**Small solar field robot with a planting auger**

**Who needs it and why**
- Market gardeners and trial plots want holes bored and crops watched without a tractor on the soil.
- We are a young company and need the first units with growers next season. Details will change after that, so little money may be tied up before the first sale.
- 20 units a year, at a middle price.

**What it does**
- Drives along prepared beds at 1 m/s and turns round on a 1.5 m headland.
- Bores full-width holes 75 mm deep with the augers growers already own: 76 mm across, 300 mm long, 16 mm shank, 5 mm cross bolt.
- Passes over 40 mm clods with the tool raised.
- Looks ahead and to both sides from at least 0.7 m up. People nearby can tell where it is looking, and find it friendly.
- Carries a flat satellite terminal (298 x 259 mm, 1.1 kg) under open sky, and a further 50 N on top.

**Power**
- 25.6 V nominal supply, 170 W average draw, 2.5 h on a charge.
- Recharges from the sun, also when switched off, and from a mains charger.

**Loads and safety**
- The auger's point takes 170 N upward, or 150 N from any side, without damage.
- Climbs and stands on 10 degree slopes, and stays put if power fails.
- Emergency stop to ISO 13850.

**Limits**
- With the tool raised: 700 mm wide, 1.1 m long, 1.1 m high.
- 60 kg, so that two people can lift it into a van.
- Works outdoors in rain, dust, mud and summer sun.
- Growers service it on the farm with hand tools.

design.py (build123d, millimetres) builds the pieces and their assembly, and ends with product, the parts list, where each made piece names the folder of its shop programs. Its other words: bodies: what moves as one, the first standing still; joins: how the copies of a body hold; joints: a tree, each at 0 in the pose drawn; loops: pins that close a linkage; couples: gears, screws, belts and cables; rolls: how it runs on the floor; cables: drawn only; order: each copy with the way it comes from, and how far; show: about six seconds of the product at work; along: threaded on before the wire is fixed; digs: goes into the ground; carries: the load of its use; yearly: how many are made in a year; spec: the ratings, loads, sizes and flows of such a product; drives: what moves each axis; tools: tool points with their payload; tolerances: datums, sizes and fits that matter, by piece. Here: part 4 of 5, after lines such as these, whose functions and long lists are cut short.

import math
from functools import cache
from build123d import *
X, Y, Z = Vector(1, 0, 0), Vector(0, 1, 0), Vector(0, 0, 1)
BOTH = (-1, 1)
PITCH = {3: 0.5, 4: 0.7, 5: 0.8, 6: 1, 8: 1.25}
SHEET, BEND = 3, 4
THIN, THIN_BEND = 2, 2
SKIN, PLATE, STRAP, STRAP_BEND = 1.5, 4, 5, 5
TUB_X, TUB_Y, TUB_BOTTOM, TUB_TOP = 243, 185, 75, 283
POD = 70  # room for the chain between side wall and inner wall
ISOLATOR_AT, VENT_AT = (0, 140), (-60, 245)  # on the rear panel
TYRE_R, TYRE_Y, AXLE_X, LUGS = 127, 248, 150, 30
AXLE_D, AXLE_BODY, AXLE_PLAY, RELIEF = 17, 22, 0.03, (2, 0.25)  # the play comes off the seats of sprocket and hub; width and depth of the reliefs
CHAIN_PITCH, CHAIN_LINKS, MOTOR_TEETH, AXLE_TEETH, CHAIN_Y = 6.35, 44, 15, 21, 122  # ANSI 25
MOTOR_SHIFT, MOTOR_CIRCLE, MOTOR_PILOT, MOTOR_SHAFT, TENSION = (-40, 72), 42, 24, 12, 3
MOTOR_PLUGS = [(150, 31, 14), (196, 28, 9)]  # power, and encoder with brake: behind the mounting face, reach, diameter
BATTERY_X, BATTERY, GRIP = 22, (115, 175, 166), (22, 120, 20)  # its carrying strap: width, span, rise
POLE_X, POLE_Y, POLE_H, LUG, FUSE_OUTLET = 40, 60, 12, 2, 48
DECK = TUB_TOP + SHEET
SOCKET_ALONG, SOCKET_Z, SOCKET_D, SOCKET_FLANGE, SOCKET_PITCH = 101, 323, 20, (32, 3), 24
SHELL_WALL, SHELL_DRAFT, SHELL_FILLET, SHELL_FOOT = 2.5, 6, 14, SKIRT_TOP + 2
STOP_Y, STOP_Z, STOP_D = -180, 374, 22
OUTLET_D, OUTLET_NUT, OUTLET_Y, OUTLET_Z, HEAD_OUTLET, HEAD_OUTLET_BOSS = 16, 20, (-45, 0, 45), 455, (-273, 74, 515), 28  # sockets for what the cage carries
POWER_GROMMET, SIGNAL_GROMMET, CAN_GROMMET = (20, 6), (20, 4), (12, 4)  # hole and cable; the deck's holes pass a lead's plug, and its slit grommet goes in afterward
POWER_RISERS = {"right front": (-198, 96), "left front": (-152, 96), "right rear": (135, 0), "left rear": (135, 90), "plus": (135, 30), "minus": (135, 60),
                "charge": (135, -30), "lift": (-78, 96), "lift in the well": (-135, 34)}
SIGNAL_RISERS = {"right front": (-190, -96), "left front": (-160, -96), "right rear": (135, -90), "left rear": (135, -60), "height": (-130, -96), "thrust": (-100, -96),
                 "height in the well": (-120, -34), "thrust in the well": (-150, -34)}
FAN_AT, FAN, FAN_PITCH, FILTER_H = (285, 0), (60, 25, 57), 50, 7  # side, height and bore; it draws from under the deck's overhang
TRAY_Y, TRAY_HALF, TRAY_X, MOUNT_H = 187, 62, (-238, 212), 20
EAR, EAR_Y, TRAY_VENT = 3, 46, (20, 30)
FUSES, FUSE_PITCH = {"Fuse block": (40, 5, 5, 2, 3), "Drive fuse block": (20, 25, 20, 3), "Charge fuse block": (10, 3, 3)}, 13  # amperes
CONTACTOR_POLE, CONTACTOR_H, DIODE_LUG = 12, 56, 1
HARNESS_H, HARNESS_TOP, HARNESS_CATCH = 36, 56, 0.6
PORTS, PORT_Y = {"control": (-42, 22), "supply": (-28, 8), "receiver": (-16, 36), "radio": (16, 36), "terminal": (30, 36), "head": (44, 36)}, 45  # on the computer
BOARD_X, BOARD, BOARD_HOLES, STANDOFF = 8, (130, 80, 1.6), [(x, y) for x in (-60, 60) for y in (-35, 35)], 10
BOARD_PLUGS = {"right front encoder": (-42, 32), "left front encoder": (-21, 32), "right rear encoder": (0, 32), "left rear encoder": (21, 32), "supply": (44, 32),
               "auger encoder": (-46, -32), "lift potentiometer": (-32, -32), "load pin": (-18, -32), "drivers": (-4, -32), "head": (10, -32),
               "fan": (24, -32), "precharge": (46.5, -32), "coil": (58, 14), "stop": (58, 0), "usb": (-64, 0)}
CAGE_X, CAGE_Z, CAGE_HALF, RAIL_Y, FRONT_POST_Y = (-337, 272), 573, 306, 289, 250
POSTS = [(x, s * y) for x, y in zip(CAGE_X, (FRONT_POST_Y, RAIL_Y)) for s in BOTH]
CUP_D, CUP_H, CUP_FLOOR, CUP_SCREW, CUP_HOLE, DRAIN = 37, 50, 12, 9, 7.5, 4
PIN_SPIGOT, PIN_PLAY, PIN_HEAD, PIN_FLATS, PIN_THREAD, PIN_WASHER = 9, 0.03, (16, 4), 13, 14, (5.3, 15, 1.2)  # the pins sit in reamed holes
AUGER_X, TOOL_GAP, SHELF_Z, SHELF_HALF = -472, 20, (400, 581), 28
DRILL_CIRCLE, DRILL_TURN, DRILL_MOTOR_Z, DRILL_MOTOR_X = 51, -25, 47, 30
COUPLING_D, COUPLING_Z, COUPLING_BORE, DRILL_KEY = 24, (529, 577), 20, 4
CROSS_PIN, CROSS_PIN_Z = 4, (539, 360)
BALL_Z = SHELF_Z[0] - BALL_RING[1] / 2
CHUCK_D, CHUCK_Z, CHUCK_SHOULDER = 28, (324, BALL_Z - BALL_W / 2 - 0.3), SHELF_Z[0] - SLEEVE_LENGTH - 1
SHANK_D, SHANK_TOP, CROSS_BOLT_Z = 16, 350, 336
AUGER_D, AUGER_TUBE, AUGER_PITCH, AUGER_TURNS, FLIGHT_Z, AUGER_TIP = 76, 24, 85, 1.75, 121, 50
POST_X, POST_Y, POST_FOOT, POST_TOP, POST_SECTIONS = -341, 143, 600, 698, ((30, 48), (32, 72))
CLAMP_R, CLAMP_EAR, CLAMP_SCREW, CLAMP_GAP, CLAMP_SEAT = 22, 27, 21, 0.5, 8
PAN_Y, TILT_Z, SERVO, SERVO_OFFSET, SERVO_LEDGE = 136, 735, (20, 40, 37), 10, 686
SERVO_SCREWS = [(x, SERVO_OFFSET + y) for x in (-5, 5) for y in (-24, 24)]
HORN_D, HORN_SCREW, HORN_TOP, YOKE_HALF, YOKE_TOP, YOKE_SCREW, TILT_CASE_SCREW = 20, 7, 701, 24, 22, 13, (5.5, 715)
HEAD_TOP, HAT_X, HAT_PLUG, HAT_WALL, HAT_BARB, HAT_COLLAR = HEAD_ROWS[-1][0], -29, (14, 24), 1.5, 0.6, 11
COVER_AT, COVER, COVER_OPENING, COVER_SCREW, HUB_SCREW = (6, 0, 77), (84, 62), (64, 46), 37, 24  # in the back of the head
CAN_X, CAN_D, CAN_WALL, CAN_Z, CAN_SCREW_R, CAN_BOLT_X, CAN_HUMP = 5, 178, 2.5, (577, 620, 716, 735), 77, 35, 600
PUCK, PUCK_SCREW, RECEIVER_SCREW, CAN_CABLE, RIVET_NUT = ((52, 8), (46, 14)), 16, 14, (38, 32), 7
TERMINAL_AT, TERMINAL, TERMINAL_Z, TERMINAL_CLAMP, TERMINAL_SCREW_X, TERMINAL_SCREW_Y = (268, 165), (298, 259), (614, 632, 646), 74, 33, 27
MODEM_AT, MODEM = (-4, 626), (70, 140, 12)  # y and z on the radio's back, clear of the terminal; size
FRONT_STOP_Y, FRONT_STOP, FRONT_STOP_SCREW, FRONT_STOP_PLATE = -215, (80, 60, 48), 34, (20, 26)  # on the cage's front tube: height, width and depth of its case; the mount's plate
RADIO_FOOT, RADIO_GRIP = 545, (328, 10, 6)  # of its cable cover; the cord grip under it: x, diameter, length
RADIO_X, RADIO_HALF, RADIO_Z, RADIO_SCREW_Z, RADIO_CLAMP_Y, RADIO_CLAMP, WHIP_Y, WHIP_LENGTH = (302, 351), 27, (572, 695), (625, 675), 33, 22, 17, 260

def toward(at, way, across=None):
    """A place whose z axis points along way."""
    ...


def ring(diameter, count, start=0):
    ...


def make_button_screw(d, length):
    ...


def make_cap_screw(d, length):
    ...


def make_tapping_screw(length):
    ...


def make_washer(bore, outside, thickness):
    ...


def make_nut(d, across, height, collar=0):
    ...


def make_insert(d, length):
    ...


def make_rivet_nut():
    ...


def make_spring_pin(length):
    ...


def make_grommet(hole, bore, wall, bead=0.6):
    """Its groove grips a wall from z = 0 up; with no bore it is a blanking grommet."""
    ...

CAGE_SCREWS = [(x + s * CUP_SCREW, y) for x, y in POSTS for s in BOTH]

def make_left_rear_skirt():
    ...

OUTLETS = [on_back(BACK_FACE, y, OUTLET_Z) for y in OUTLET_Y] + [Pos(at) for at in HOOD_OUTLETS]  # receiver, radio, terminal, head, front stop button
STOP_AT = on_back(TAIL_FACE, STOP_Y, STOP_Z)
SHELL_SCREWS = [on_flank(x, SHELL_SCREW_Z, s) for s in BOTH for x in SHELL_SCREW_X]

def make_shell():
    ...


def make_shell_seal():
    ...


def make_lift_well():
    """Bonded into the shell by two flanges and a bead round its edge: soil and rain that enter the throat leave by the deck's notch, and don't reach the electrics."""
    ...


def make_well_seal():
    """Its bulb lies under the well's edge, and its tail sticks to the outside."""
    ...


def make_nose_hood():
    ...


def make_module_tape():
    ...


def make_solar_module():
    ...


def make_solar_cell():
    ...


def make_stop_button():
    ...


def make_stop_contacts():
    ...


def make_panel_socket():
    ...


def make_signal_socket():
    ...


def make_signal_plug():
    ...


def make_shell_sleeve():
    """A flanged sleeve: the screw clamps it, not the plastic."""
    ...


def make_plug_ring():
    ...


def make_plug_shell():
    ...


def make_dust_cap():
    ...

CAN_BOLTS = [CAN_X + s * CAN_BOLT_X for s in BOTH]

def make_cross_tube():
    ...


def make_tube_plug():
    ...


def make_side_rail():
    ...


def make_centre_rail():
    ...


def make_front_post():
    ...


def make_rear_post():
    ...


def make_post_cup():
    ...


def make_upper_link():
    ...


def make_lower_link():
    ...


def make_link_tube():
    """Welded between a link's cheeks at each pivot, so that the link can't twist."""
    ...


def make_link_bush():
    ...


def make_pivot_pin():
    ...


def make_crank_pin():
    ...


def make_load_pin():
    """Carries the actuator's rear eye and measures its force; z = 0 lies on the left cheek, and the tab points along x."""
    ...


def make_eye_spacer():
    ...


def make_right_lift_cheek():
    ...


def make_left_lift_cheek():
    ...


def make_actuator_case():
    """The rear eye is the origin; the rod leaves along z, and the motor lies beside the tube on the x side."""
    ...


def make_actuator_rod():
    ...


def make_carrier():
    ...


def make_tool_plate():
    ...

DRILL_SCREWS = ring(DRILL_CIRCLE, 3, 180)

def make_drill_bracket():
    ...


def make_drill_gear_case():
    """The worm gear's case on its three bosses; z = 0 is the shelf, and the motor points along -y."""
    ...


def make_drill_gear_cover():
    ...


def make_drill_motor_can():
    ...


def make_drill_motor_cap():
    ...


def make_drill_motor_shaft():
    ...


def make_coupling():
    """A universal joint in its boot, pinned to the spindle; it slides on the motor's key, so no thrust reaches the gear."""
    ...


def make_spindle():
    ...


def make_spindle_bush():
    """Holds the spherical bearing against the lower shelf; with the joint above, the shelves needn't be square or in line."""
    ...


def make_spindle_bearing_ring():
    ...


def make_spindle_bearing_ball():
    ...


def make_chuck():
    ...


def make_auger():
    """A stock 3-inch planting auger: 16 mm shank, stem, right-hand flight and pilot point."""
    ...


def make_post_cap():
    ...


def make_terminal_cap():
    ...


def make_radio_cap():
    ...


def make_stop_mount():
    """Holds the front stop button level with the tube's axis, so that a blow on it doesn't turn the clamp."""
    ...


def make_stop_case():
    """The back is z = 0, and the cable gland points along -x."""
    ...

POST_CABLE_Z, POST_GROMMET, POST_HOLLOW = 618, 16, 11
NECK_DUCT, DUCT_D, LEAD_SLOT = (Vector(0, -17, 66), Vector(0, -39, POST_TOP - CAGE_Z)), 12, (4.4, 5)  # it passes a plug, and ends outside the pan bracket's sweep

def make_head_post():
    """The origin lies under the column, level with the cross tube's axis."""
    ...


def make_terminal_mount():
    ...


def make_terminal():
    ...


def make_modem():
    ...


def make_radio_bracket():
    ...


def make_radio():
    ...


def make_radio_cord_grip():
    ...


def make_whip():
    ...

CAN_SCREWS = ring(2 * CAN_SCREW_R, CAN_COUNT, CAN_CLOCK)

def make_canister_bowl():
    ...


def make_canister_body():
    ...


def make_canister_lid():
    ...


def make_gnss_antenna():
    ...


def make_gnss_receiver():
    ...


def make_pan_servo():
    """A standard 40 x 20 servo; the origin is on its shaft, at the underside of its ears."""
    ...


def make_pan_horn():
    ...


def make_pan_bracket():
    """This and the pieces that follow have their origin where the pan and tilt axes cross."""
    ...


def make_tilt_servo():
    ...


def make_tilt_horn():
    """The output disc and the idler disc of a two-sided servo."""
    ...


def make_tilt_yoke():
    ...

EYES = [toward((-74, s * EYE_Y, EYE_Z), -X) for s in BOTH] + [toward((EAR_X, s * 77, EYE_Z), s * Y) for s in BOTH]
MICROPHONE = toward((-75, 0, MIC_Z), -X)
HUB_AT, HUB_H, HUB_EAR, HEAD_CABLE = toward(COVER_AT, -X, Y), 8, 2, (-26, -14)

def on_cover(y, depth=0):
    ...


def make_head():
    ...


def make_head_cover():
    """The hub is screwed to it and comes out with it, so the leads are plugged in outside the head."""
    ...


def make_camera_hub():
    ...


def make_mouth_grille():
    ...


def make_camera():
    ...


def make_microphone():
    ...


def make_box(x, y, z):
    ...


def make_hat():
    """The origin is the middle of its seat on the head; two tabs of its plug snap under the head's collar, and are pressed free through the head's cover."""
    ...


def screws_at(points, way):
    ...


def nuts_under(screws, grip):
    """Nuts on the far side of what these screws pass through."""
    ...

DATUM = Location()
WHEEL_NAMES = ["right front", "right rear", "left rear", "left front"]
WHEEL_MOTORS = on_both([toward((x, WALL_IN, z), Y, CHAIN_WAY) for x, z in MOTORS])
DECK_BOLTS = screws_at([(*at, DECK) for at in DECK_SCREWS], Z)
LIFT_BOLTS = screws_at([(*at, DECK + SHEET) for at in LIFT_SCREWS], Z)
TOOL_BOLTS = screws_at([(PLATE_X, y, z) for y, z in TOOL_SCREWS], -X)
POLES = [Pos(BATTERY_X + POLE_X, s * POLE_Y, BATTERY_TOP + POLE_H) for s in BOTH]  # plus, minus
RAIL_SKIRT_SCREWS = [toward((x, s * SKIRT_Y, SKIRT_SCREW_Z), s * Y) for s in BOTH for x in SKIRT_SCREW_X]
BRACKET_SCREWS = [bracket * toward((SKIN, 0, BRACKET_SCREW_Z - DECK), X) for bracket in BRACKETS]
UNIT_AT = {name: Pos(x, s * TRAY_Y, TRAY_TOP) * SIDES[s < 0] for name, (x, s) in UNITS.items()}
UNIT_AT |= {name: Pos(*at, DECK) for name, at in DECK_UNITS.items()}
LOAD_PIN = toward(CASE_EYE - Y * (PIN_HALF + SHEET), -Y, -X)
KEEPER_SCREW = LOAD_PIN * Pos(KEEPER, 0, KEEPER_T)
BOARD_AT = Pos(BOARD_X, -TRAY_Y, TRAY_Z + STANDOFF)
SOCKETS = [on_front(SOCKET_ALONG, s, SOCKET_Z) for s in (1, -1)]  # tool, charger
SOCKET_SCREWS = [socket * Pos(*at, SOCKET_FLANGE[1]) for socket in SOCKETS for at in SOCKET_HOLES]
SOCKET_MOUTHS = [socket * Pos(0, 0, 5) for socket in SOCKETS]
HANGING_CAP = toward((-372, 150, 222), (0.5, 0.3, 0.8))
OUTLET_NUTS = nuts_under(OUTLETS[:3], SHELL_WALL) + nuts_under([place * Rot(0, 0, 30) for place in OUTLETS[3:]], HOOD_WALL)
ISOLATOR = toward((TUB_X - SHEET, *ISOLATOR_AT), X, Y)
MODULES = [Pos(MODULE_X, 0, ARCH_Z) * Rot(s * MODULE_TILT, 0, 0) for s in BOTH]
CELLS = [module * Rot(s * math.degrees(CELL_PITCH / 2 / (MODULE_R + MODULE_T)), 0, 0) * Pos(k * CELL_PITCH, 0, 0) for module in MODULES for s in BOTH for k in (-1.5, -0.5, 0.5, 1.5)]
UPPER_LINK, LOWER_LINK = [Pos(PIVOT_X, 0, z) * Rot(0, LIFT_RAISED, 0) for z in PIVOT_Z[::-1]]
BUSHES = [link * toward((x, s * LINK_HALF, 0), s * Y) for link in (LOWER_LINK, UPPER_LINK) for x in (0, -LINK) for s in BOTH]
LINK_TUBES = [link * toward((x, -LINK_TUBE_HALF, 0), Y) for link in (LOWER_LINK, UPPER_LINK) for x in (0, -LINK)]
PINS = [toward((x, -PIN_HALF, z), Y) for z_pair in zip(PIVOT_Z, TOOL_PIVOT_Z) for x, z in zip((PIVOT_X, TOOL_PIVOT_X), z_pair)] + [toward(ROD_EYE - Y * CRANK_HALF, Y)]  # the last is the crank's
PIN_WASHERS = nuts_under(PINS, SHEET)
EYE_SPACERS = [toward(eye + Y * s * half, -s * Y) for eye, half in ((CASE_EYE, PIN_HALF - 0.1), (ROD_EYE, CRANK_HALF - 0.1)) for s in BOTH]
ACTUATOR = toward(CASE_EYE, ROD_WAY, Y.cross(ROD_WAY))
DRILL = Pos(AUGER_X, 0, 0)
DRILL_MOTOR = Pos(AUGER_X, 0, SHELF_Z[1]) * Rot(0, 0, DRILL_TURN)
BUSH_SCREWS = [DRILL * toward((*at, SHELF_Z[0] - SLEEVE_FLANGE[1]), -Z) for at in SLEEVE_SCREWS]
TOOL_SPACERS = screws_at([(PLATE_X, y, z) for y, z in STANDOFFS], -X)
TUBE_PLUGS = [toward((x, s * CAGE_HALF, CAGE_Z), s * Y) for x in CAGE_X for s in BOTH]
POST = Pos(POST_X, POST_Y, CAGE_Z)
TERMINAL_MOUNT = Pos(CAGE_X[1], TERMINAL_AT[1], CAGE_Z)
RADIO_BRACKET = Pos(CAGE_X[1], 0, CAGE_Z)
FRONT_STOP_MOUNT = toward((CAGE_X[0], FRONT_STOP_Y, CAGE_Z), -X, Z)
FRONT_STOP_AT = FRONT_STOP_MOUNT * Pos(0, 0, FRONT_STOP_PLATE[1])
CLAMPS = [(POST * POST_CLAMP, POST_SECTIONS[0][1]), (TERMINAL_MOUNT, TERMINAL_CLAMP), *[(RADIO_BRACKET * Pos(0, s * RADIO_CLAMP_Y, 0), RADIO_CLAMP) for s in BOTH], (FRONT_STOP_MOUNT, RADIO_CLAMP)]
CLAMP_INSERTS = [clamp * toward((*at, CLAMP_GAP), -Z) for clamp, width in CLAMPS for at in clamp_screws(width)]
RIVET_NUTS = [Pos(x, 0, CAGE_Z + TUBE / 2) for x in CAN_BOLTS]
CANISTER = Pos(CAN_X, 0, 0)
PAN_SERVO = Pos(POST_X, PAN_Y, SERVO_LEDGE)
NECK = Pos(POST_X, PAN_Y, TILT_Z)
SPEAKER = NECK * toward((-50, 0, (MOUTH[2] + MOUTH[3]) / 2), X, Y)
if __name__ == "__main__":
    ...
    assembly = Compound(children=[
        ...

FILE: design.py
        DATUM * make_left_rear_skirt(),  # Left rear skirt-1
        *[at * make_button_screw(4, 8) for at in RAIL_SKIRT_SCREWS + BRACKET_SCREWS],  # Skirt screw
        SOCKETS[0] * make_panel_socket(),  # Tool socket-1
        SOCKETS[1] * make_panel_socket(),  # Charging socket-1
        *[at * make_button_screw(3, 10) for at in SOCKET_SCREWS],  # Socket screw
        *[at * make_nut(3, 5.5, 2.4, 1.6) for at in nuts_under(SOCKET_SCREWS, SOCKET_FLANGE[1] + SKIN)],  # Socket nut
        SOCKET_MOUTHS[0] * make_plug_ring(),  # Tool plug ring-1
        SOCKET_MOUTHS[0] * make_plug_shell(),  # Tool plug shell-1
        SOCKET_MOUTHS[1] * make_dust_cap(),  # Dust cap-1
        HANGING_CAP * make_dust_cap(),  # Dust cap-2
        DATUM * make_shell(),  # Shell-1
        DATUM * make_nose_hood(),  # Nose hood-1
        DATUM * make_lift_well(),  # Lift well-1
        DATUM * make_well_seal(),  # Well seal-1
        DATUM * make_shell_seal(),  # Shell seal-1
        *[at * make_shell_sleeve() for at in SHELL_SCREWS],  # Shell sleeve
        *[at * Pos(0, 0, 1) * make_button_screw(4, 10) for at in SHELL_SCREWS],  # Shell screw
        *[at * make_module_tape() for at in MODULES],  # Module tape
        *[at * make_solar_module() for at in MODULES],  # Solar module
        *[at * make_solar_cell() for at in CELLS],  # Solar cell
        *[at * make_signal_socket() for at in OUTLETS],  # Signal socket
        *[at * make_nut(OUTLET_D, OUTLET_NUT, 4) for at in OUTLET_NUTS],  # Signal socket nut
        *[at * Pos(0, 0, 3) * make_signal_plug() for at in OUTLETS],  # Signal plug
        STOP_AT * make_stop_button(),  # Emergency stop button-1
        STOP_AT * Pos(0, 0, -SHELL_WALL) * make_stop_contacts(),  # Stop contact block-1
        # lift
        DATUM * make_right_lift_cheek(),  # Right lift cheek-1
        DATUM * make_left_lift_cheek(),  # Left lift cheek-1
        *[at * make_button_screw(5, 16) for at in LIFT_BOLTS],  # Cheek screw with thread lock
        LOWER_LINK * make_lower_link(),  # Lower link-1
        UPPER_LINK * make_upper_link(),  # Upper link-1
        *[at * make_link_tube() for at in LINK_TUBES],  # Link tube
        *[at * make_link_bush() for at in BUSHES],  # Link bush
        *[at * make_pivot_pin() for at in PINS[:-1]],  # Pivot pin
        PINS[-1] * make_crank_pin(),  # Crank pin-1
        *[at * make_washer(*PIN_WASHER) for at in PIN_WASHERS],  # Pin washer
        *[at * Pos(0, 0, PIN_WASHER[2]) * make_button_screw(5, 12) for at in PIN_WASHERS],  # Pin screw with thread lock
        LOAD_PIN * make_load_pin(),  # Load pin-1
        KEEPER_SCREW * make_button_screw(4, 8),  # Keeper screw with thread lock-1
        *[at * make_eye_spacer() for at in EYE_SPACERS],  # Eye spacer
        ACTUATOR * make_actuator_case(),  # Lift actuator-1
        ACTUATOR * make_actuator_rod(),  # Actuator rod-1
        DATUM * make_carrier(),  # Carrier-1
        DATUM * make_tool_plate(),  # Tool plate-1
        *[at * make_button_screw(5, 12) for at in TOOL_BOLTS],  # Plate screw
        *[at * make_washer(6, 12, TOOL_GAP) for at in TOOL_SPACERS],  # Tool spacer
        *[at * make_button_screw(6, 16) for at in nuts_under(TOOL_SPACERS, PLATE + SHEET)],  # Carrier screw with thread lock
        # drill
        DRILL * make_drill_bracket(),  # Drill bracket-1
        *[at * Pos(0, 0, TOOL_GAP + STRAP) * make_button_screw(6, 12) for at in TOOL_SPACERS],  # Bracket screw with thread lock
        DRILL_MOTOR * make_drill_gear_case(),  # Drill gear case-1
        DRILL_MOTOR * make_drill_gear_cover(),  # Drill gear cover-1
        DRILL_MOTOR * make_drill_motor_can(),  # Drill motor-1
        DRILL_MOTOR * make_drill_motor_cap(),  # Drill motor cap-1
        DRILL * make_drill_motor_shaft(),  # Drill motor shaft-1
        *[DRILL * toward((*at, SHELF_Z[1] - STRAP), -Z) * make_button_screw(6, 16) for at in DRILL_SCREWS],  # Drill screw with thread lock
        DRILL * make_coupling(),  # Coupling-1
        DRILL * make_spindle(),  # Spindle-1
        DRILL * toward((0, -COUPLING_D / 2, CROSS_PIN_Z[0]), Y) * make_spring_pin(COUPLING_D),  # Coupling pin-1
        DRILL * Pos(0, 0, SHELF_Z[0]) * make_spindle_bush(),  # Spindle bush-1
        DRILL * Pos(0, 0, BALL_Z) * make_spindle_bearing_ring(),  # Spindle bearing ring-1
        DRILL * Pos(0, 0, BALL_Z) * make_spindle_bearing_ball(),  # Spindle bearing ball-1
        *[at * make_button_screw(4, 10) for at in BUSH_SCREWS],  # Bush screw with thread lock
        DRILL * make_chuck(),  # Chuck-1
        DRILL * toward((0, -CHUCK_D / 2, CROSS_PIN_Z[1]), Y) * make_spring_pin(CHUCK_D),  # Chuck pin-1
        DRILL * Rot(0, 0, 180) * make_auger(),  # Auger-1
        DRILL * toward((0, -AUGER_TUBE / 2, CROSS_BOLT_Z), -Y) * make_cap_screw(5, 35),  # Auger bolt-1
        DRILL * toward((0, AUGER_TUBE / 2, CROSS_BOLT_Z), Y) * make_nut(5, 8, 4.7, 1.5),  # Auger nut-1
        # cage
        *[Pos(x, 0, CAGE_Z) * Rot(0, 0, 90) * make_cross_tube() for x in CAGE_X],  # Cross tube
        *[Pos(CAGE_X[0], s * RAIL_Y, CAGE_Z) * Rot(-90, 0, 0) * make_side_rail() for s in BOTH],  # Side rail
        Pos(CAGE_X[0], 0, CAGE_Z) * Rot(-90, 0, 0) * make_centre_rail(),  # Centre rail-1
        *[toward((*at, DECK + CUP_FLOOR), -Y, Z) * make_front_post() for at in POSTS[:2]],  # Front post
        *[toward((*at, DECK + CUP_FLOOR), -Y, Z) * make_rear_post() for at in POSTS[2:]],  # Rear post
        *[Pos(*at, DECK) * make_post_cup() for at in POSTS],  # Post cup
        *[toward((*at, TUB_TOP), -Z) * make_washer(6.4, 12, 1.6) for at in CAGE_SCREWS],  # Cage washer
        *[toward((*at, TUB_TOP - 1.6), -Z) * make_button_screw(6, 16) for at in CAGE_SCREWS],  # Cage screw with thread lock
        *[at * make_tube_plug() for at in TUBE_PLUGS],  # Tube plug
        # on the cage
        POST * make_head_post(),  # Head post-1
        toward((POST_X + POST_HOLLOW, POST_Y, POST_CABLE_Z), X) * make_grommet(POST_GROMMET, POST_GROMMET - 4, 4.3),  # Post grommet-1
        CLAMPS[0][0] * make_post_cap(),  # Post cap-1
        TERMINAL_MOUNT * make_terminal_mount(),  # Terminal mount-1
        TERMINAL_MOUNT * make_terminal_cap(),  # Terminal cap-1
        FRONT_STOP_MOUNT * make_stop_mount(),  # Stop mount-1
        FRONT_STOP_AT * make_stop_case(),  # Front stop case-1
        FRONT_STOP_AT * Pos(0, 0, FRONT_STOP[2]) * make_stop_button(),  # Front stop button-1
        *[FRONT_STOP_MOUNT * toward((s * FRONT_STOP_SCREW, 0, FRONT_STOP_PLATE[0]), -Z) * make_button_screw(4, 12) for s in BOTH],  # Front stop screw

        RADIO_BRACKET * make_radio_bracket(),  # Radio bracket-1
        *[at * make_radio_cap() for at, _ in CLAMPS[2:]],  # Radio cap
        *[at * make_insert(4, 8) for at in CLAMP_INSERTS],  # Clamp insert
        *[at * Pos(0, 0, CLAMP_SEAT + CLAMP_GAP) * make_washer(4.3, 9, 0.8) for at in CLAMP_INSERTS],  # Clamp washer
        *[at * Pos(0, 0, CLAMP_SEAT + CLAMP_GAP + 0.8) * make_cap_screw(4, 16) for at in CLAMP_INSERTS],  # Clamp screw
        Pos(*TERMINAL_AT, 0) * make_terminal(),  # Satellite terminal-1
        *[toward((CAGE_X[1] + k * TERMINAL_SCREW_X, TERMINAL_AT[1] + s * TERMINAL_SCREW_Y, TERMINAL_Z[0] - 5), -Z) * make_button_screw(4, 12) for k in BOTH for s in BOTH],  # Terminal screw
        toward((RADIO_X[1], *MODEM_AT), X, Y) * make_modem(),  # Mobile hotspot-1
        DATUM * make_radio(),  # Radio-1
        toward((RADIO_GRIP[0], 0, RADIO_FOOT), -Z) * make_radio_cord_grip(),  # Radio cord grip-1
        *[Pos(sum(RADIO_X) / 2, s * WHIP_Y, RADIO_Z[1]) * make_whip() for s in BOTH],  # Whip antenna
        *[toward((RADIO_X[0] - 8, 0, z), -X) * make_cap_screw(4, 16) for z in RADIO_SCREW_Z],  # Radio screw
        CANISTER * make_canister_bowl(),  # Canister bowl-1
        CANISTER * Pos(*CAN_CABLE, CAN_Z[0]) * make_grommet(*CAN_GROMMET, 3),  # Canister grommet-1
        CANISTER * make_canister_body(),  # Canister body-1
        CANISTER * make_canister_lid(),  # Canister lid-1
        *[at * make_rivet_nut() for at in RIVET_NUTS],  # Rivet nut
        *[Pos(x, 0, CAN_HUMP) * make_washer(5.3, 10, 1) for x in CAN_BOLTS],  # Canister washer
        *[Pos(x, 0, CAN_HUMP + 1) * make_button_screw(5, 25) for x in CAN_BOLTS],  # Canister bolt with thread lock
        *[CANISTER * toward((*at, z), way) * make_tapping_screw(13) for z, way in ((CAN_Z[1] - 4, -Z), (CAN_Z[2] + 4, Z)) for at in CAN_SCREWS],  # Canister screw
        CANISTER * Pos(0, 0, CAN_HUMP) * make_gnss_receiver(),  # GNSS receiver-1
        *[CANISTER * Pos(0, s * RECEIVER_SCREW, CAN_HUMP + 2) * make_tapping_screw(13) for s in BOTH],  # Receiver screw
        CANISTER * Pos(0, 0, CAN_Z[3]) * make_gnss_antenna(),  # GNSS antenna-1
        *[CANISTER * toward((s * PUCK_SCREW, 0, CAN_Z[3] - 3), -Z) * make_button_screw(3, 8) for s in BOTH],  # Antenna screw
        # neck and head
        PAN_SERVO * make_pan_servo(),  # Pan servo-1
        *[PAN_SERVO * Pos(*at, 2.5) * make_tapping_screw(13) for at in SERVO_SCREWS],  # Servo screw
        PAN_SERVO * make_pan_horn(),  # Pan horn-1
        NECK * make_pan_bracket(),  # Pan bracket-1
        *[NECK * Pos(s * HORN_SCREW, 0, HORN_TOP + THIN - TILT_Z) * make_button_screw(3, 6) for s in BOTH],  # Horn screw with thread lock
        NECK * make_tilt_servo(),  # Tilt servo-1
        *[NECK * toward((k * TILT_CASE_SCREW[0], s * (SERVO[2] / 2 + THIN), TILT_CASE_SCREW[1] - TILT_Z), s * Y) * make_button_screw(3, 6) for s in BOTH for k in BOTH],  # Case screw with thread lock
        NECK * make_tilt_horn(),  # Tilt horn-1
        NECK * make_tilt_yoke(),  # Tilt yoke-1
        *[NECK * toward((k * HORN_SCREW, s * (YOKE_HALF + THIN), 0), s * Y) * make_button_screw(3, 6) for s in BOTH for k in BOTH],  # Yoke screw with thread lock
        NECK * make_head(),  # Head-1
        *[NECK * toward((0, s * YOKE_SCREW, YOKE_TOP - THIN), -Z) * make_tapping_screw(13) for s in BOTH],  # Head screw
        *[NECK * at * make_camera() for at in EYES],  # Camera
        NECK * MICROPHONE * make_microphone(),  # Microphone-1
        NECK * make_mouth_grille(),  # Mouth grille-1
        SPEAKER * make_box(20, 8, 4),  # Speaker-1
        NECK * make_head_cover(),  # Head cover-1
        *[NECK * at * make_tapping_screw(13) for at in screws_at(on_cover(COVER_SCREW, 3), X)],  # Cover screw
        NECK * HUB_AT * make_camera_hub(),  # Camera hub-1
        *[NECK * at * make_tapping_screw(9.5) for at in screws_at(on_cover(HUB_SCREW, -HUB_EAR), -X)],  # Camera hub screw
        NECK * Pos(HAT_X, 0, HEAD_TOP) * make_hat(),  # Hat-1
    ])


# ---------------------------------------------------------------- the product

def made(material, finish, *names, **more):
    return {name: {"folder": name.lower().replace(" ", "_"), "material": material, "finish": finish, **more} for name in names}


def standard(size, *names, finish="stainless steel"):
    return {name: {"bought": size, "finish": finish} for name in names}


def unit(what, finish, grams, material="ABS", *threads):
    return {"bought": what, "finish": finish, "material": material, "grams": grams, **({"threads": list(threads)} if threads else {})}


def thread(d, start, end, male=False, pitch=None):
    return {"male": male, "d": d, "pitch": pitch or PITCH[d], "from": list(start), "to": list(end)}


def along_z(d, start, end, male=False, pitch=None, at=(0, 0)):
    return thread(d, (*at, start), (*at, end), male, pitch)


ALLOY, BAR, TUBING, STEEL, STAINLESS = "aluminium 5052-H32", "aluminium 6061-T6", "aluminium 6063-T6", "steel C45", "stainless steel 304"
LIME, GREEN, BLACK = "#45d433 paint", "#0d7f1f plastic", "#151515 paint"
WHEEL_MOTOR = "planetary gear motor 24 V 80 W, 40:1, 120 rpm, 4.5 N m, with spring-applied brake 0.1 N m 24 V 3 W, Hall encoder and suppression capacitors"
WHEEL_BEARING = "self-aligning ball bearing 2203-2RS, 17 x 40 x 16, sealed"
BALL_UNIT = "sealed spherical plain bearing GE 12, 12 x 22 x 10, stainless, PTFE-lined"
WHEEL = "pneumatic wheel 4.10/3.50-4 with split steel rim and tube"
ACTUATOR_UNIT = "linear actuator 24 V 3 A, 500 N, 10 mm/s, stroke 100, self-locking, IP65, with end switches and potentiometer"
DRILL_UNIT = "worm gear motor 24 V 150 W, 20:1, 180 rpm, 6 N m, sealed, with Hall encoder and suppression capacitors"
PAN_UNIT = "servo 6 V 20 kg cm, metal gears, splash-proof, with potentiometer and disc horn"
TILT_UNIT = "two-sided servo 6 V 20 kg cm, metal gears, splash-proof, with potentiometer and disc horns"
MODULE_UNIT = "flexible solar module 25 W 4.6 V, 4 x 2 cells of 125 mm"
PLUG_UNIT = "keyed circular plug IP68, 6 poles, 20 A"
STOP_UNIT = "latching emergency stop button, 22 mm, normally closed, 24 V 3 A"
FRONT_STOP_UNIT = "latching emergency stop button in a yellow case IP65, normally closed, 24 V 3 A, with cable gland and two M4 bushes in its back"
RADIO_UNIT = "outdoor access point 24 V 8 W with two whip antennas"
SOCKET_THREAD = along_z(SOCKET_D, 3, 17, True, 1.5)

PIECES = {
    **made(ALLOY, "aluminium", "Floor pan", "Side wall", "Inner wall", "Front panel", "Rear panel", "Battery tray", "Battery bar", "Hatch lid",
           "Right rim rail", "Left rim rail", "Skirt bracket", "Stop support", "Power tray", "Logic tray", "Tilt yoke"),
    **made(BAR, "aluminium", "Deck", "Outer housing", "Inner housing", "Battery pillar", "Spindle bush"),
    **made(ALLOY, LIME, "Right front skirt", "Left front skirt", "Middle skirt", "Right rear skirt", "Left rear skirt"),
    **made(ALLOY, "#3c3c3e anodised", "Right lift cheek", "Left lift cheek", "Upper link", "Lower link", "Carrier"),
    **made(TUBING, "#3c3c3e anodised", "Link tube"),
    **made(BAR, "#6f6b64 anodised", "Tool plate"),
    **made(ALLOY, "#6f6b64 anodised", "Front lip"),
    **made(ALLOY, "#151515 anodised", "Pan bracket"),
    **made(STAINLESS, "stainless steel", "Drill bracket"),
    **made("stainless steel 303", "stainless steel", "Pivot pin", "Crank pin"),
    **made("stainless steel 420", "stainless steel", "Spindle"),
    **made(STEEL, "zinc steel", "Axle"),
    **made(BAR, "#151515 anodised", "Hub"),
    **made(STEEL, "#1c1c1e zinc steel", "Chuck"),
    **made("acetal (POM)", "black plastic", "Eye spacer"),
    **made("foam", "black rubber", "Hatch gasket", "Battery pad"),  # closed-cell EPDM
    **made(TUBING, BLACK, "Cross tube", "Side rail", "Centre rail", "Front post", "Rear post"),
    **made(BAR, BLACK, "Post cup"),
    **made("ASA", GREEN, "Shell"),
    **made("ASA", "black plastic", "Lift well"),
    **made("PA12", LIME, "Nose hood", "Canister bowl", "Canister body", "Canister lid", "Terminal mount", "Terminal cap"),
    **made("PA12", BLACK, "Head post", "Stop mount", "Post cap", "Radio bracket", "Radio cap", "Hat", "Mouth grille"),
    **made("PA12", "#f4bd00 paint", "Head", "Head cover"),
    **made("FR4", "green", "Control board"),

    **standard("ISO7380 M5x8", "Tray screw", "Contactor screw"),
    **standard("ISO7380 M5x10", "Motor screw with thread lock", "Mount screw"),
    **standard("ISO7380 M5x12", "Spacer screw", "Side screw", "Floor screw", "Deck screw", "Hatch screw", "Rail screw", "Plate screw",
               "Inner housing screw with thread lock", "Outer housing screw with thread lock", "Pin screw with thread lock"),
    **standard("ISO7380 M5x12", "Panel screw", "Tie screw", finish="black stainless steel"),
    **standard("ISO7380 M5x16", "Cheek screw with thread lock"),
    **standard("ISO7380 M5x25", "Canister bolt with thread lock"),
    **standard("ISO7380 M6x12", "Bar screw", "Pole screw", "Bracket screw with thread lock"),
    **standard("ISO7380 M6x16", "Pillar screw", "Carrier screw with thread lock", "Drill screw with thread lock", "Cage screw with thread lock"),
    **standard("ISO7380 M4x8", "Unit screw", "Skirt screw", "Keeper screw with thread lock"),
    **standard("ISO7380 M4x10", "Ear screw", "Shell screw", "Bush screw with thread lock"),
    **standard("ISO7380 M4x12", "Terminal screw", "Front stop screw"),
    **standard("ISO7380 M4x40", "Fan screw"),
    **standard("ISO7380 M3x6", "Board screw", "Horn screw with thread lock", "Case screw with thread lock", "Yoke screw with thread lock"),
    **standard("ISO7380 M3x8", "Antenna screw"),
    **standard("ISO7380 M3x10", "Socket screw"),
    **standard("ISO4762 M8x20", "Hub screw with thread lock", "Wheel bolt with thread lock"),
    **standard("ISO4762 M4x16", "Clamp screw", "Radio screw"),
    **standard("ISO4762 M5x35", "Auger bolt"),
    **standard("ISO7040 M5", "Auger nut"),
    **standard("ISO10511 M4", "Fan nut"),
    **standard("ISO10511 M3", "Socket nut"),
    **standard("ISO4026 M5x6", "Axle set screw with thread lock"),
    **standard("ISO4026 M4x5", "Motor set screw with thread lock"),
    **standard("TAPPING 2.9x13", "Canister screw", "Receiver screw", "Servo screw", "Head screw", "Cover screw"),
    **standard("TAPPING 2.9x9.5", "Camera hub screw"),
    **standard("ISO7089 M8", "Wheel washer"),
    **standard("ISO7089 M6", "Cage washer"),
    **standard("ISO7089 M5", "Canister washer"),
    **standard("ISO7089 M4", "Clamp washer"),
    **standard("CLINCH M5", "Clinch nut M5"),
    **standard("CLINCH M4", "Clinch nut M4"),
    **standard("STANDOFF M3x10", "Board standoff"),
    **standard("INSERT M4x8", "Clamp insert", finish="brass"),
    **standard("RIVET 4x6", "Bracket rivet", finish="aluminium"),

    "Pod spacer": unit("hexagon spacer M5 x 70, female both ends", "aluminium", 13, BAR, along_z(5, 0, 15), along_z(5, POD, POD - 15)),
    "Tool spacer": unit("round spacer M6 x 20, tapped through", "stainless steel", 13, STAINLESS, along_z(6, 0, TOOL_GAP)),
    "Hub washer": unit("shaft end washer 8.4 x 29 x 4", "stainless steel", 19, STAINLESS),
    "Pin washer": unit("large washer ISO 7093, 5.3 x 15 x 1.2", "stainless steel", 1.5, STAINLESS),
    "Lid spacer": unit("spacer ring 5.3 x 10 x 2", "stainless steel", 1, STAINLESS),
    "Shell sleeve": unit("flanged sleeve 4.3 x 6 x 2.5, flange 12", "stainless steel", 1, STAINLESS),
    "Rivet nut": unit("flat-head rivet nut M5 for a 7 mm hole", "aluminium", 1, BAR, along_z(5, 1, -12)),
    "Coupling pin": unit("spring pin ISO 8752 4 x 24", "stainless steel", 1.5, "stainless spring steel 301"),
    "Chuck pin": unit("spring pin ISO 8752 4 x 28", "stainless steel", 1.8, "stainless spring steel 301"),
    "Sprocket key": unit("parallel key DIN 6885 A 6 x 6 x 20", "steel", 5, STEEL),
    "Hub key": unit("parallel key DIN 6885 A 5 x 5 x 28", "steel", 5, STEEL),
    "Bearing outer ring": unit(WHEEL_BEARING, "steel", 61, "bearing steel 100Cr6"),
    "Bearing inner ring": unit(WHEEL_BEARING, "steel", 28, "bearing steel 100Cr6"),
    "Circlip": {**unit("circlip DIN 472 for a 40 mm bore", "blackened steel", 5, "spring steel"), "flexible": True},
    "Axle seal": unit("radial shaft seal 25 x 40 x 7", "black rubber", 9, "rubber NBR"),
    "Spindle bearing ring": unit(BALL_UNIT, "stainless steel", 9, "stainless steel 420"),
    "Spindle bearing ball": unit(BALL_UNIT, "stainless steel", 8, "stainless steel 420"),
    "Coupling": unit("universal joint DIN 808, 12 x 24 x 48, 25 N m, with keyway and boot", "black rubber", 105, STEEL),
    "Load pin": unit("load pin 12 mm, 1 kN either way, IP67, with built-in amplifier 5 V, 0.5 to 4.5 V out", "stainless steel", 110, STAINLESS),
    "Tie mount": unit("screw-on cable tie mount with M5 insert", "black plastic", 3, "PA6", along_z(5, 0, 11)),
    "Reflector": unit("self-adhesive amber reflector 36 x 16", "#f0a010 plastic", 2, "acrylic"),
    "Shell seal": unit("self-adhesive closed-cell EPDM foam strip 3 x 3", "black rubber", 3, "foam"),
    "Well seal": unit("self-adhesive closed-cell EPDM foam P-profile, bulb 6 x 6", "black rubber", 6, "foam"),
    "Fan": unit("axial fan 60 x 25, 24 V 2 W, IP55", "black plastic", 60, "PBT-GF30"),
    "Fan filter": unit("fan guard with filter mat for a 60 mm fan", "black plastic", 12),
    "Air outlet": unit("push-in louvre vent with insect mesh for a 40 mm hole", "black rubber", 6, "rubber EPDM"),
    "Axle sprocket": unit("sprocket ANSI 25, 21 teeth, bore 22 with keyway, hardened teeth", "blackened steel", 72, STEEL, thread(5, (0, 17.5, 8), (0, AXLE_BODY / 2, 8))),
    "Motor sprocket": unit("sprocket ANSI 25, 15 teeth, bore 12 with keyway, hardened teeth", "blackened steel", 36, STEEL, thread(4, (0, 11, 8), (0, MOTOR_SHAFT / 2, 8))),
    "Chain": unit(f"roller chain ANSI 25, {CHAIN_LINKS} links of 6.35 mm with connecting link", "blackened steel", 40, STEEL),
    "Wheel gearmotor": unit(WHEEL_MOTOR, "zinc steel", 1510, "mild steel S235", *[along_z(5, 0, -10, at=at) for at in ring(MOTOR_CIRCLE, 4)]),
    "Wheel motor shaft": unit(WHEEL_MOTOR, "steel", 40, STEEL),
    "Tyre": unit(WHEEL, "#24211d rubber", 1000, "rubber NR"),
    "Rim": unit(WHEEL, "#0c0c0e paint", 600, "mild steel S235"),
    "Battery": unit("LiFePO4 battery 25.6 V 20 Ah with protection board (BMS, 50 A), thermistor and carrying strap", "#25303c plastic", 4800, "ABS",
                    *[along_z(6, BATTERY[2] + POLE_H, BATTERY[2], at=(POLE_X, s * POLE_Y)) for s in BOTH]),
    "Battery fuse": unit("bolt-on terminal fuse 58 V 50 A in an insulating cover", "#b3221a plastic", 30, "PA6-GF30"),
    "Cable lug": unit("crimp lug M6 for 6 mm2", "copper", 6, "copper"),
    "Battery isolator": unit("battery isolator switch 48 V 100 A", "#b3221a plastic", 150, "PA6-GF30", along_z(STOP_D, 0, 12, True, 1.5)),
    "Isolator nut": unit("lock nut M22 x 1.5", "black plastic", 3, "PA6", along_z(STOP_D, 0, 5, pitch=1.5)),
    "Membrane vent": unit("membrane vent plug M12 x 1.5", "black plastic", 3, "PA6", along_z(12, 0, -10, True, 1.5)),
    "Vent nut": unit("lock nut M12 x 1.5", "black plastic", 1, "PA6", along_z(12, 0, 4, pitch=1.5)),
    "Signal socket nut": unit("lock nut M16 x 1.5", "black plastic", 1, "PA6", along_z(OUTLET_D, 0, 4, pitch=1.5)),
    "Tube plug": unit("ribbed end plug for 30 x 1.5 tube", "black plastic", 3, "LDPE"),
    "Module tape": unit("acrylic foam bonding tape 20 x 1, laid round a module's edge", "grey plastic", 22, "foam"),
    "Post grommet": unit("grommet for a 16 mm hole", "black rubber", 1, "rubber EPDM"),
    "Power grommet": unit("slit sealing grommet for a 20 mm hole and a 6 mm cable", "black rubber", 3, "rubber EPDM"),
    "Signal grommet": unit("slit sealing grommet for a 20 mm hole and a 4 mm cable", "black rubber", 3, "rubber EPDM"),
    "Canister grommet": unit("sealing grommet for a 12 mm hole in a 3 mm wall and a 4 mm cable", "black rubber", 1, "rubber EPDM"),
    "Blanking grommet": unit("blanking grommet for a 60 mm hole", "black rubber", 10, "rubber EPDM"),
    "Tray mount": unit("vibration mount 20 x 20, M5 female both ends", "black rubber", 14, "rubber NR", along_z(5, 0, 8), along_z(5, MOUNT_H, MOUNT_H - 9)),
    "Wheel driver": unit("dual brushed motor driver 24 V 2 x 15 A, regenerative, serial bus, with a current limit for each channel", BLACK, 130, BAR),
    "Tool driver": unit("dual brushed motor driver 24 V 2 x 25 A, regenerative, serial bus, with a current limit for each channel", BLACK, 130, BAR),
    "Contactor": unit("sealed DC contactor 60 A, coil 24 V 3 W", "black plastic", 220, "PA6-GF30", *[along_z(5, CONTACTOR_H, CONTACTOR_H - 9, at=(s * CONTACTOR_POLE, 0)) for s in BOTH]),
    "Return diode": unit("potted rectifier diode 100 V 30 A with two ring lugs", "black plastic", 12),
    **{name: unit(f"covered fuse block with negative bus: blade fuses {', '.join(map(str, amperes))} A", "black plastic", 40 * len(amperes)) for name, amperes in FUSES.items()},
    "Solar charger": unit("boost MPPT solar charge controller, 3 to 12 V 6 A in, 29.2 V 1 A out", "#1d58a8 paint", 115, BAR),
    "Computer": unit("embedded vision computer 12 V 20 W with finned case", "dark grey paint", 520, BAR),
    "Servo converter": unit("DC converter 24 V to 6 V 5 A, potted", "aluminium", 110, BAR),
    "Computer converter": unit("DC converter 24 V to 12 V 5 A, potted", "aluminium", 110, BAR),
    "Tool socket": unit("keyed circular flange socket IP68, 6 poles, 20 A", "#14301c plastic", 22, "PA6", SOCKET_THREAD),
    "Charging socket": unit("keyed circular flange socket IP68, 2 poles, 20 A", "black plastic", 20, "PA6", SOCKET_THREAD),
    "Signal socket": unit("keyed circular panel socket IP67, M16, 12 poles, 5 A", "black plastic", 9, "PA6", along_z(OUTLET_D, 0, -12, True, 1.5), along_z(OUTLET_D, 3, 13, True, 1.5)),
    "Signal plug": unit("keyed circular plug IP67, M16, 12 poles, 5 A", "black plastic", 11, "PA6", along_z(OUTLET_D, 0, 10, pitch=1.5)),
    "Harness socket": unit("keyed multipole socket IP65, 42 poles, 10 A, with shielded pairs", "dark grey plastic", 70, "PA6-GF30"),
    "Harness plug": unit("keyed and latched multipole plug IP65, 42 poles, 10 A, with shielded pairs", "dark grey plastic", 45, "PA6-GF30"),
    "Tool plug ring": unit(PLUG_UNIT, "#f2531b plastic", 12, "PA6", along_z(SOCKET_D, 0, 12, pitch=1.5)),
    "Tool plug shell": unit(PLUG_UNIT, "black plastic", 14, "PA6"),
    "Dust cap": unit("socket dust cap with lanyard", "black plastic", 5, "PA6", along_z(SOCKET_D, 0, 12, pitch=1.5)),
    "Solar module": unit(MODULE_UNIT, "#f1f1ee plastic", 360, "PET"),
    "Solar cell": unit(MODULE_UNIT, "#2b2b36 plastic", 7, "glass"),
    "Emergency stop button": unit(STOP_UNIT, "#e8251c plastic", 25, "PA6", along_z(STOP_D, 0, -12, True, 1.5)),
    "Stop contact block": unit(STOP_UNIT, "black plastic", 30, "PA6", along_z(STOP_D, 0, -12, pitch=1.5)),
    "Front stop case": unit(FRONT_STOP_UNIT, "#f4bd00 plastic", 130, "PC", *[along_z(4, 0, 8, at=(s * FRONT_STOP_SCREW, 0)) for s in BOTH]),
    "Front stop button": unit(FRONT_STOP_UNIT, "#e8251c plastic", 25, "PA6"),
    "Link bush": unit("flanged polymer plain bearing 12 x 14 x 10", "dark grey plastic", 1, "acetal (POM)"),
    "Lift actuator": unit(ACTUATOR_UNIT, "#8d8f92 paint", 760, BAR),
    "Actuator rod": unit(ACTUATOR_UNIT, "aluminium", 130, BAR),
    "Drill gear case": unit(DRILL_UNIT, "#b5b0a6 paint", 620, "aluminium A380", *[along_z(6, 0, 14, at=at) for at in ring(DRILL_CIRCLE, 3, 180 - DRILL_TURN)]),
    "Drill gear cover": unit(DRILL_UNIT, "#2a2c33 paint", 70, "mild steel S235"),
    "Drill motor": unit(DRILL_UNIT, "#1b1a1a paint", 1200, "mild steel S235"),
    "Drill motor cap": unit(DRILL_UNIT, "#a59a8a paint", 120, "aluminium A380"),
    "Drill motor shaft": unit(DRILL_UNIT, "steel", 50, STEEL),
    "Auger": unit("planting auger 76 x 300 mm, 16 mm shank, hardened point", "#2c2620 paint", 560, "mild steel S235"),
    "Satellite terminal": unit("flat satellite data terminal 24 V 25 W", "#f6f6f8 plastic", 1100, "PC",
                               *[along_z(4, TERMINAL_Z[0], TERMINAL_Z[0] + 9, at=(CAGE_X[1] - TERMINAL_AT[0] + k * TERMINAL_SCREW_X, s * TERMINAL_SCREW_Y)) for k in BOTH for s in BOTH]),
    "Mobile hotspot": unit("self-contained mobile hotspot in a rugged case", "#3a3632 plastic", 170, "PC"),
    "Radio": unit(RADIO_UNIT, "#f0e8d8 plastic", 230, "ASA", *[thread(4, (RADIO_X[0], 0, z), (RADIO_X[0] + 10, 0, z)) for z in RADIO_SCREW_Z]),
    "Whip antenna": unit(RADIO_UNIT, "#f0e8d8 plastic", 35, "ASA"),
    "Radio cord grip": unit(RADIO_UNIT, "black rubber", 1, "rubber EPDM"),
    "GNSS receiver": unit("USB satellite receiver with inertial sensor and compass, 5 V 1 W", "#a02020 plastic", 30),
    "GNSS antenna": unit("active GNSS puck antenna", "#262626 plastic", 90, "ASA", *[along_z(3, 0, 7, at=(s * PUCK_SCREW, 0)) for s in BOTH]),
    "Pan servo": unit(PAN_UNIT, "black plastic", 58, "PA6-GF30"),
    "Pan horn": unit(PAN_UNIT, "aluminium", 5, BAR, *[along_z(3, HORN_TOP - SERVO_LEDGE, 10.2, at=(s * HORN_SCREW, 0)) for s in BOTH]),
    "Tilt servo": unit(TILT_UNIT, "#15181f plastic", 58, "PA6-GF30",
                       *[thread(3, *[(k * TILT_CASE_SCREW[0], s * (SERVO[2] / 2 - depth), TILT_CASE_SCREW[1] - TILT_Z) for depth in (0, 6)]) for s in BOTH for k in BOTH]),
    "Tilt horn": unit(TILT_UNIT, "aluminium", 10, BAR, *[thread(3, *[(k * HORN_SCREW, s * (YOKE_HALF - depth), 0) for depth in (0, 5.3)]) for s in BOTH for k in BOTH]),
    "Camera": unit("sealed bullet USB camera, 16 mm, 5 V 1 W", "#0b0b0d plastic", 12),
    "Microphone": unit("sealed microphone capsule, 6 mm", "black plastic", 1),
    "Speaker": unit("micro speaker 20 x 8, 8 ohm 1 W", "black plastic", 3),
    "Camera hub": unit("self-powered USB hub with audio codec, 9 to 30 V in, 5 V 2 A out, 1 W", "black plastic", 15),
}


# ---------------------------------------------------------------- cables
# Cables that run side by side are tied into looms, and the shell's leads to pads on its inside; ties and pads aren't drawn

def cable(d, finish, *corners, bend=0):
    """A cable along straight runs, with bends of up to four diameters' radius (or bend). A corner is a point on the chassis, or (body, point)."""
    bodies = [corner[0] if isinstance(corner, tuple) and len(corner) == 2 else "chassis" for corner in corners]
    points = [Vector(corner[1] if isinstance(corner, tuple) and len(corner) == 2 else corner) for corner in corners]
    runs = [b - a for a, b in zip(points, points[1:])]
    turns = [0, *(math.tan(math.radians(a.get_angle(b)) / 2) for a, b in zip(runs, runs[1:])), 0]
    through = [(bodies[0], points[0], runs[0])]
    for k in range(1, len(runs)):
        radius = min(bend or 4 * d, *(runs[n].length / (turns[n] + turns[n + 1] + 0.01) for n in (k - 1, k)))
        through += [(bodies[k], points[k] + run.normalized() * way * radius * turns[k], run) for way, run in ((-1, runs[k - 1]), (1, runs[k]))]
    through.append((bodies[-1], points[-1], runs[-1]))
    apart = [stop for stop, after in zip(through[1:], through[2:]) if min((stop[1] - after[1]).length, (stop[1] - points[0]).length) > 1]
    return {"d": d, "finish": finish, "through": [[body, list(at), list(way.normalized())] for body, at, way in (through[0], *apart, through[-1])]}


def spot(place, x=0, y=0, z=0):
    return (place * Pos(x, y, z)).position


def lanes(start, moves, end):
    """Square runs: each move names an axis and where the run ends on it, or else it ends level with end."""
    points = [Vector(start)]
    for move in moves.split():
        k = "xyz".index(move[0])
        points.append(Vector(*[float(move[1:] or list(end)[k]) if n == k else value for n, value in enumerate(points[-1])]))
    return points


def wire(d, finish, *way):
    """A cable through points; a string between two of them gives the lanes from one to the other."""
    corners = []
    for k, item in enumerate(way):
        corners += lanes(way[k - 1], item, way[k + 1])[1:-1] if isinstance(item, str) else [item]
    at = [corner[1] if isinstance(corner, tuple) else corner for corner in corners]
    bends = [corner for corner, a, b, c in zip(corners[1:], at, at[1:], at[2:]) if (b - a).get_angle(c - b) > 0.1]
    return cable(d, finish, corners[0], *bends, corners[-1], bend=3.2 * d)


def on_unit(name, x, y, z):
    return spot(UNIT_AT[name], x, y, z)


def terminal(driver, way):
    """A driver's pairs of terminals: motor 1, supply, motor 2."""
    return on_unit(driver, 23.5 * (way - 1), -36, 29)


def signal_plug(driver, s):
    return on_unit(driver, s * 7, 30, 34)


def fuse(name, way, side=-1):
    return on_unit(f"{name}-1", FUSE_PITCH * (way - (len(FUSES[name]) - 1) / 2), side * 28, 28)


def bus(name, way):
    return fuse(name, way, 1)


def inlet(name, x=0):
    return on_unit(f"{name}-1", x, 8 - EAR_Y, 14)


def pole(s):
    return on_unit("Contactor-1", s * (CONTACTOR_POLE + 6), 0, CONTACTOR_H - 5)


def charger(k, s):
    return on_unit(f"Solar charger-{k}", s * 10, -36, 29)


def converter(name, s):
    return on_unit(f"{name} converter-1", s * 12, 8 - EAR_Y, 12)


def board(plug):
    return spot(BOARD_AT, *BOARD_PLUGS[plug], BOARD[2] + 7)


def port(name):
    return on_unit("Computer-1", PORTS[name][0], -PORT_Y, PORTS[name][1])


def harness(way):
    return on_unit("Harness socket-1", -20, 6.5 * (way - 5), 12 + 16 * (way % 2))


def from_plug(way):
    """Up from the harness plug and round a loop, which lets the shell be raised with its leads plugged in."""
    start = on_unit("Harness socket-1", 0, 9 * (way - 3), HARNESS_TOP)
    return lanes(start, "z392 x110 z444 x140", start)


def power(name):
    return Vector(*POWER_RISERS[name], TUB_TOP)


def signal(name):
    return Vector(*SIGNAL_RISERS[name], TUB_TOP)


def motor(name, plug):
    """A wheel motor's power plug (0), or the plug of its encoder and brake (1)."""
    along, radius, _ = MOTOR_PLUGS[plug]
    return spot(WHEEL_MOTORS[WHEEL_NAMES.index(name)], 0, 0, -along) + Z * radius


def from_outlet(k, *heights):
    return [spot(OUTLETS[k], z=z) for z in heights]


def in_head_hose(aside, end=POST_X):
    """From the plug on the hood into the back of the head post."""
    x, y, _ = HEAD_OUTLET
    hose = [*from_outlet(3, PLUG_END), Vector(x, y, POST_CABLE_Z), Vector(x - 12, POST_Y, POST_CABLE_Z), Vector(end, POST_Y, POST_CABLE_Z)]
    return [point + Vector(aside, 0, aside * (k > 0)) for k, point in enumerate(hose)]


def in_duct(aside):
    low, high = NECK_DUCT
    return [spot(POST, aside, *list(low + (high - low) * share)[1:]) for share in (-0.15, 1.15)]


def in_head(*points):
    return [("head", spot(NECK, *point)) for point in points]


def down_to(riser, plug):
    return [riser, riser - Z * 16, plug + Z * 16, plug]


def up_to(riser, y):
    """From the isolator's level up between the rear motors."""
    return [Vector(AXLE_X, y, ISOLATOR_AT[1]), Vector(AXLE_X, y, 225), riser - Z * 20, riser]


def to_actuator(grommet, s):
    """A free loop from the well's floor to one side of the actuator's case."""
    lead = spot(ACTUATOR, 38, s * 20, 34)
    return [Vector(grommet.X, grommet.Y, lead.Z), ("actuator", lead + Y * s * 22), ("actuator", lead)]


def on_drill(*points):
    return [("tool carrier", spot(DRILL_MOTOR, *point)) for point in points]


def to_hub(y, z):
    """The last run of a lead, onto one of the hub's plugs."""
    return [("head", spot(NECK * HUB_AT, y, -z, HUB_H + reach)) for reach in (18, 0)]


RED, DARK, GREY, EARTH = "#b3221a rubber", "black rubber", "#77797c rubber", "#7fae2e rubber"
STUDS = [spot(ISOLATOR, s * 12, 0, -52) for s in BOTH]  # battery side, load side
SOCKET_BACKS = [[spot(socket, z=depth) for depth in (-16, -50)] for socket in SOCKETS]
BEHIND_PANEL = [Vector(x, y, 256) for x, y in (POWER_RISERS["right front"], (-226, 46), (-226, -12), list(motor("right front", 0))[:2])]
FAN_LEAD, COIL_PLUG, USB_PLUG = Vector(FAN_AT[0] - FAN[0] / 2, FAN_AT[1], DECK + FAN[1] - 5), on_unit("Contactor-1", 0, -31, 24), spot(BOARD_AT, *BOARD_PLUGS["usb"], 14)
HOSE_BEND, SOCKET_END, PLUG_END = 37, -12, 33

# Rails
#   Battery 25.6 V 20 Ah (BMS 50 A) - terminal fuse 50 A - isolator - fuse block, 6 mm2; all returns meet on the fuse block's negative bus.
#   24 V charge, on the battery's side of the isolator: a solar charger for each module (4.6 V 5.5 A in, fuse 3 A) and the charging socket (10 A).
#     So the sun charges the robot when it is switched off, and with the isolator open nothing feeds the loads.
#   24 V drives, fuse 40 A: contactor - drive fuse block, 6 mm2 - front wheel driver (20 A), tool driver (25 A) and rear wheel driver (20 A), 2 x 2.5 mm2,
#     and the servos' converter (3 A; 6 V 5 A out, straight to the harness). The diode returns braking current.
#     The board precharges this rail through 23 ohms and the converter's 3 A fuse, which also guards that thin lead.
#   24 V computer, fuse 5 A: converter, 12 V 5 A. Its USB ports power only the satellite receiver.
#   24 V radios, fuse 5 A: access point and satellite terminal, each on a hybrid power and Ethernet cable.
#   24 V head, fuse 2 A: the hub, which makes 5 V 2 A for four cameras, microphone and speaker.
#   24 V control, fuse 3 A: control board, 1 A with fan, contactor coil and four brakes; it makes 5 V 0.5 A for its controller and the sensors.
#   The smaller feeds are two-core cables that end at their fuse; the short tail of each return to the bus isn't drawn
# Drives and sensors
#   Wheel motors: each on a channel of its own, limited to its peak of 7.5 A, 2 x 1.5 mm2; encoder and brake (0.13 A) by a 6-core cable on the control board.
#   Auger motor (18 A peak): tool driver's channel 1 through the tool socket, 2 x 2.5 mm2; its encoder through the same socket to the control board.
#   Lift actuator (3 A; its screw locks itself and it has its own end switches): tool driver's channel 2; potentiometer and load pin on the control board.
#   The three drivers take their commands, and report their currents, on one serial line from the control board.
#   Pan and tilt servos (2.5 A peak each): 6 V from their converter and pulses from the control board, which meet in the harness socket.
#   Stop buttons: their closed contacts, joined in series in the harness plug, feed the contactor's coil, the precharge and the brakes' coils, so either cuts drivers and servos and the brakes go on;
#     so does pulling the harness plug or the front button's plug.
CABLES = [
    # battery and distribution
    wire(6, RED, spot(POLES[0], 9, FUSE_OUTLET, -2), "x112 y-52 x156 z y x", STUDS[0]),
    wire(6, RED, STUDS[1], *up_to(power("plus"), STUDS[1].Y), "z348 x222 y122 z x y", inlet("Fuse block", 20)),
    wire(6, DARK, spot(POLES[1], 22, 0, LUG / 2), "x z", power("minus"), "z344 x178 y x z", bus("Fuse block", 0)),
    wire(6, RED, fuse("Fuse block", 0), "z y96 x268 y x", pole(1)),
    wire(6, RED, pole(-1), "x144 y126 z376 x z y", inlet("Drive fuse block", 20)),
    wire(6, DARK, bus("Fuse block", 1), "z358 x202 y170 x118 y x z", bus("Drive fuse block", 3)),
    wire(3.5, EARTH, bus("Fuse block", 4), "z328 x318 y x z", spot(DECK_BOLTS[-1], z=2.8)),  # bonds the chassis
    wire(7, DARK, fuse("Drive fuse block", 0), "z372 x-86 y116 z292 x z y", terminal("Wheel driver-1", 1)),
    wire(7, DARK, fuse("Drive fuse block", 1), "z380 x y116 z y", terminal("Tool driver-1", 1)),
    wire(7, DARK, fuse("Drive fuse block", 2), "z398 y204 x y126 z y", terminal("Wheel driver-2", 1)),
    # charging
    wire(6, RED, STUDS[0] + (5, -5, 0), STUDS[0] + (5, -44, 0), *up_to(power("charge"), STUDS[0].Y - 44), "z340 y-116 x z y", inlet("Charge fuse block", -14)),
    wire(4.5, DARK, bus("Charge fuse block", 2), "z370 x y z", bus("Fuse block", 2)),
    wire(6, DARK, *SOCKET_BACKS[1], SOCKET_BACKS[1][1] + X * 30, "x-176 z382 x y z", fuse("Charge fuse block", 0)),
    wire(4.5, DARK, charger(1, 1), "y120 z292 y-112 x z330 y z", fuse("Charge fuse block", 1)),
    wire(4.5, DARK, charger(2, 1), "y68 x z370 y z", fuse("Charge fuse block", 2)),
    # wheel motors, their encoders and brakes
    wire(6, DARK, terminal("Wheel driver-1", 0), "y z", power("right front"), *BEHIND_PANEL, motor("right front", 0)),
    wire(6, DARK, terminal("Wheel driver-1", 2), "y z", power("left front"), "z252 x y z", motor("left front", 0)),
    wire(6, DARK, terminal("Wheel driver-2", 0), "y122 z388 x y76 z348 y z", *down_to(power("right rear"), motor("right rear", 0))),
    wire(6, DARK, terminal("Wheel driver-2", 2), "y122 z382 x y162 z342 y z", power("left rear"), "z252 y x z", motor("left rear", 0)),
    wire(4, GREY, board("right front encoder"), "z364 x y z", *down_to(signal("right front"), motor("right front", 1))),
    wire(4, GREY, board("left front encoder"), "z346 y-128 z312 x y z", signal("left front"), "z248 y x z", motor("left front", 1)),
    wire(4, GREY, board("right rear encoder"), "z348 x y-120 z304 y z", *down_to(signal("right rear"), motor("right rear", 1))),
    wire(4, GREY, board("left rear encoder"), "z346 y-124 x134 y x164 z304 x z", signal("left rear"), "z244 y x z", motor("left rear", 1)),
    # lift and auger; the lift's leads pass under the wall of its well
    wire(6, DARK, terminal("Tool driver-1", 2), Vector(*POWER_RISERS["lift"], terminal("Tool driver-1", 2).Z), power("lift"), "z260 x y z", power("lift in the well"), *to_actuator(power("lift in the well"), 1)),
    wire(4, GREY, board("lift potentiometer"), "z346 y-124 z314 x y z", signal("height"), "z266 x-160 y x z", signal("height in the well"), *to_actuator(signal("height in the well"), -1)),
    wire(4, GREY, board("load pin"), "z346 x-62 z318 y x z", signal("thrust"), "z266 y-68 x y z", signal("thrust in the well"), signal("thrust in the well") + Z * 97, spot(LOAD_PIN, 0, 0, 3) + Z * 60, spot(LOAD_PIN, 0, 0, 3) + Z * 10),
    wire(7, DARK, *SOCKET_BACKS[0], SOCKET_BACKS[0][1] + X * 30, "x z380 y84 z y", terminal("Tool driver-1", 0)),
    wire(3.5, GREY, *[point - Z * 7 for point in (*SOCKET_BACKS[0], SOCKET_BACKS[0][1] + X * 30)], "x130 y58 z344 y-120 x y z", board("auger encoder")),
    cable(14, DARK, spot(SOCKETS[0], z=42), spot(SOCKETS[0], z=102), (-404, 150, 470), *on_drill((0, 112, 46), (0, 41, 46))),
    cable(4, DARK, *on_drill((0, 50, 52), (0, 50, 76), (DRILL_MOTOR_X, -20, 76), (DRILL_MOTOR_X, -49, 74))),
    cable(1, GREY, spot(SOCKET_SCREWS[1], -2, 0, 0.6), spot(SOCKET_SCREWS[1], -28, 0, 6), spot(HANGING_CAP, z=20) + Z * 20, spot(HANGING_CAP, z=20)),
    # control
    wire(3.5, GREY, board("drivers"), "z364 y-126 x120 y x z", signal_plug("Wheel driver-2", 1)),
    wire(3.5, GREY, signal_plug("Wheel driver-2", -1), "z356 x z", signal_plug("Tool driver-1", 1)),
    wire(3.5, GREY, signal_plug("Tool driver-1", -1), "z356 x z", signal_plug("Wheel driver-1", 1)),
    wire(3.5, DARK, board("coil"), "z354 y-128 x138 y x z", COIL_PLUG),
    wire(3.5, DARK, board("precharge"), "z354 y-124 x130 y x z", fuse("Drive fuse block", 3) + Y * 4),
    wire(3.5, DARK, board("fan"), "z344 y-196 x240 y z x", FAN_LEAD),
    wire(4, DARK, fuse("Fuse block", 4), "z346 y126 x236 y-192 x y z", board("supply")),
    wire(4, GREY, USB_PLUG, "x-72 y-126 x y", port("control")),
    # converters
    wire(4.5, DARK, fuse("Drive fuse block", 3), "z358 x124 y-132 x z y", converter("Servo", 1)),
    wire(4.5, DARK, fuse("Fuse block", 1), "z330 y116 z292 y-90 z y-128 x y", converter("Computer", -1)),
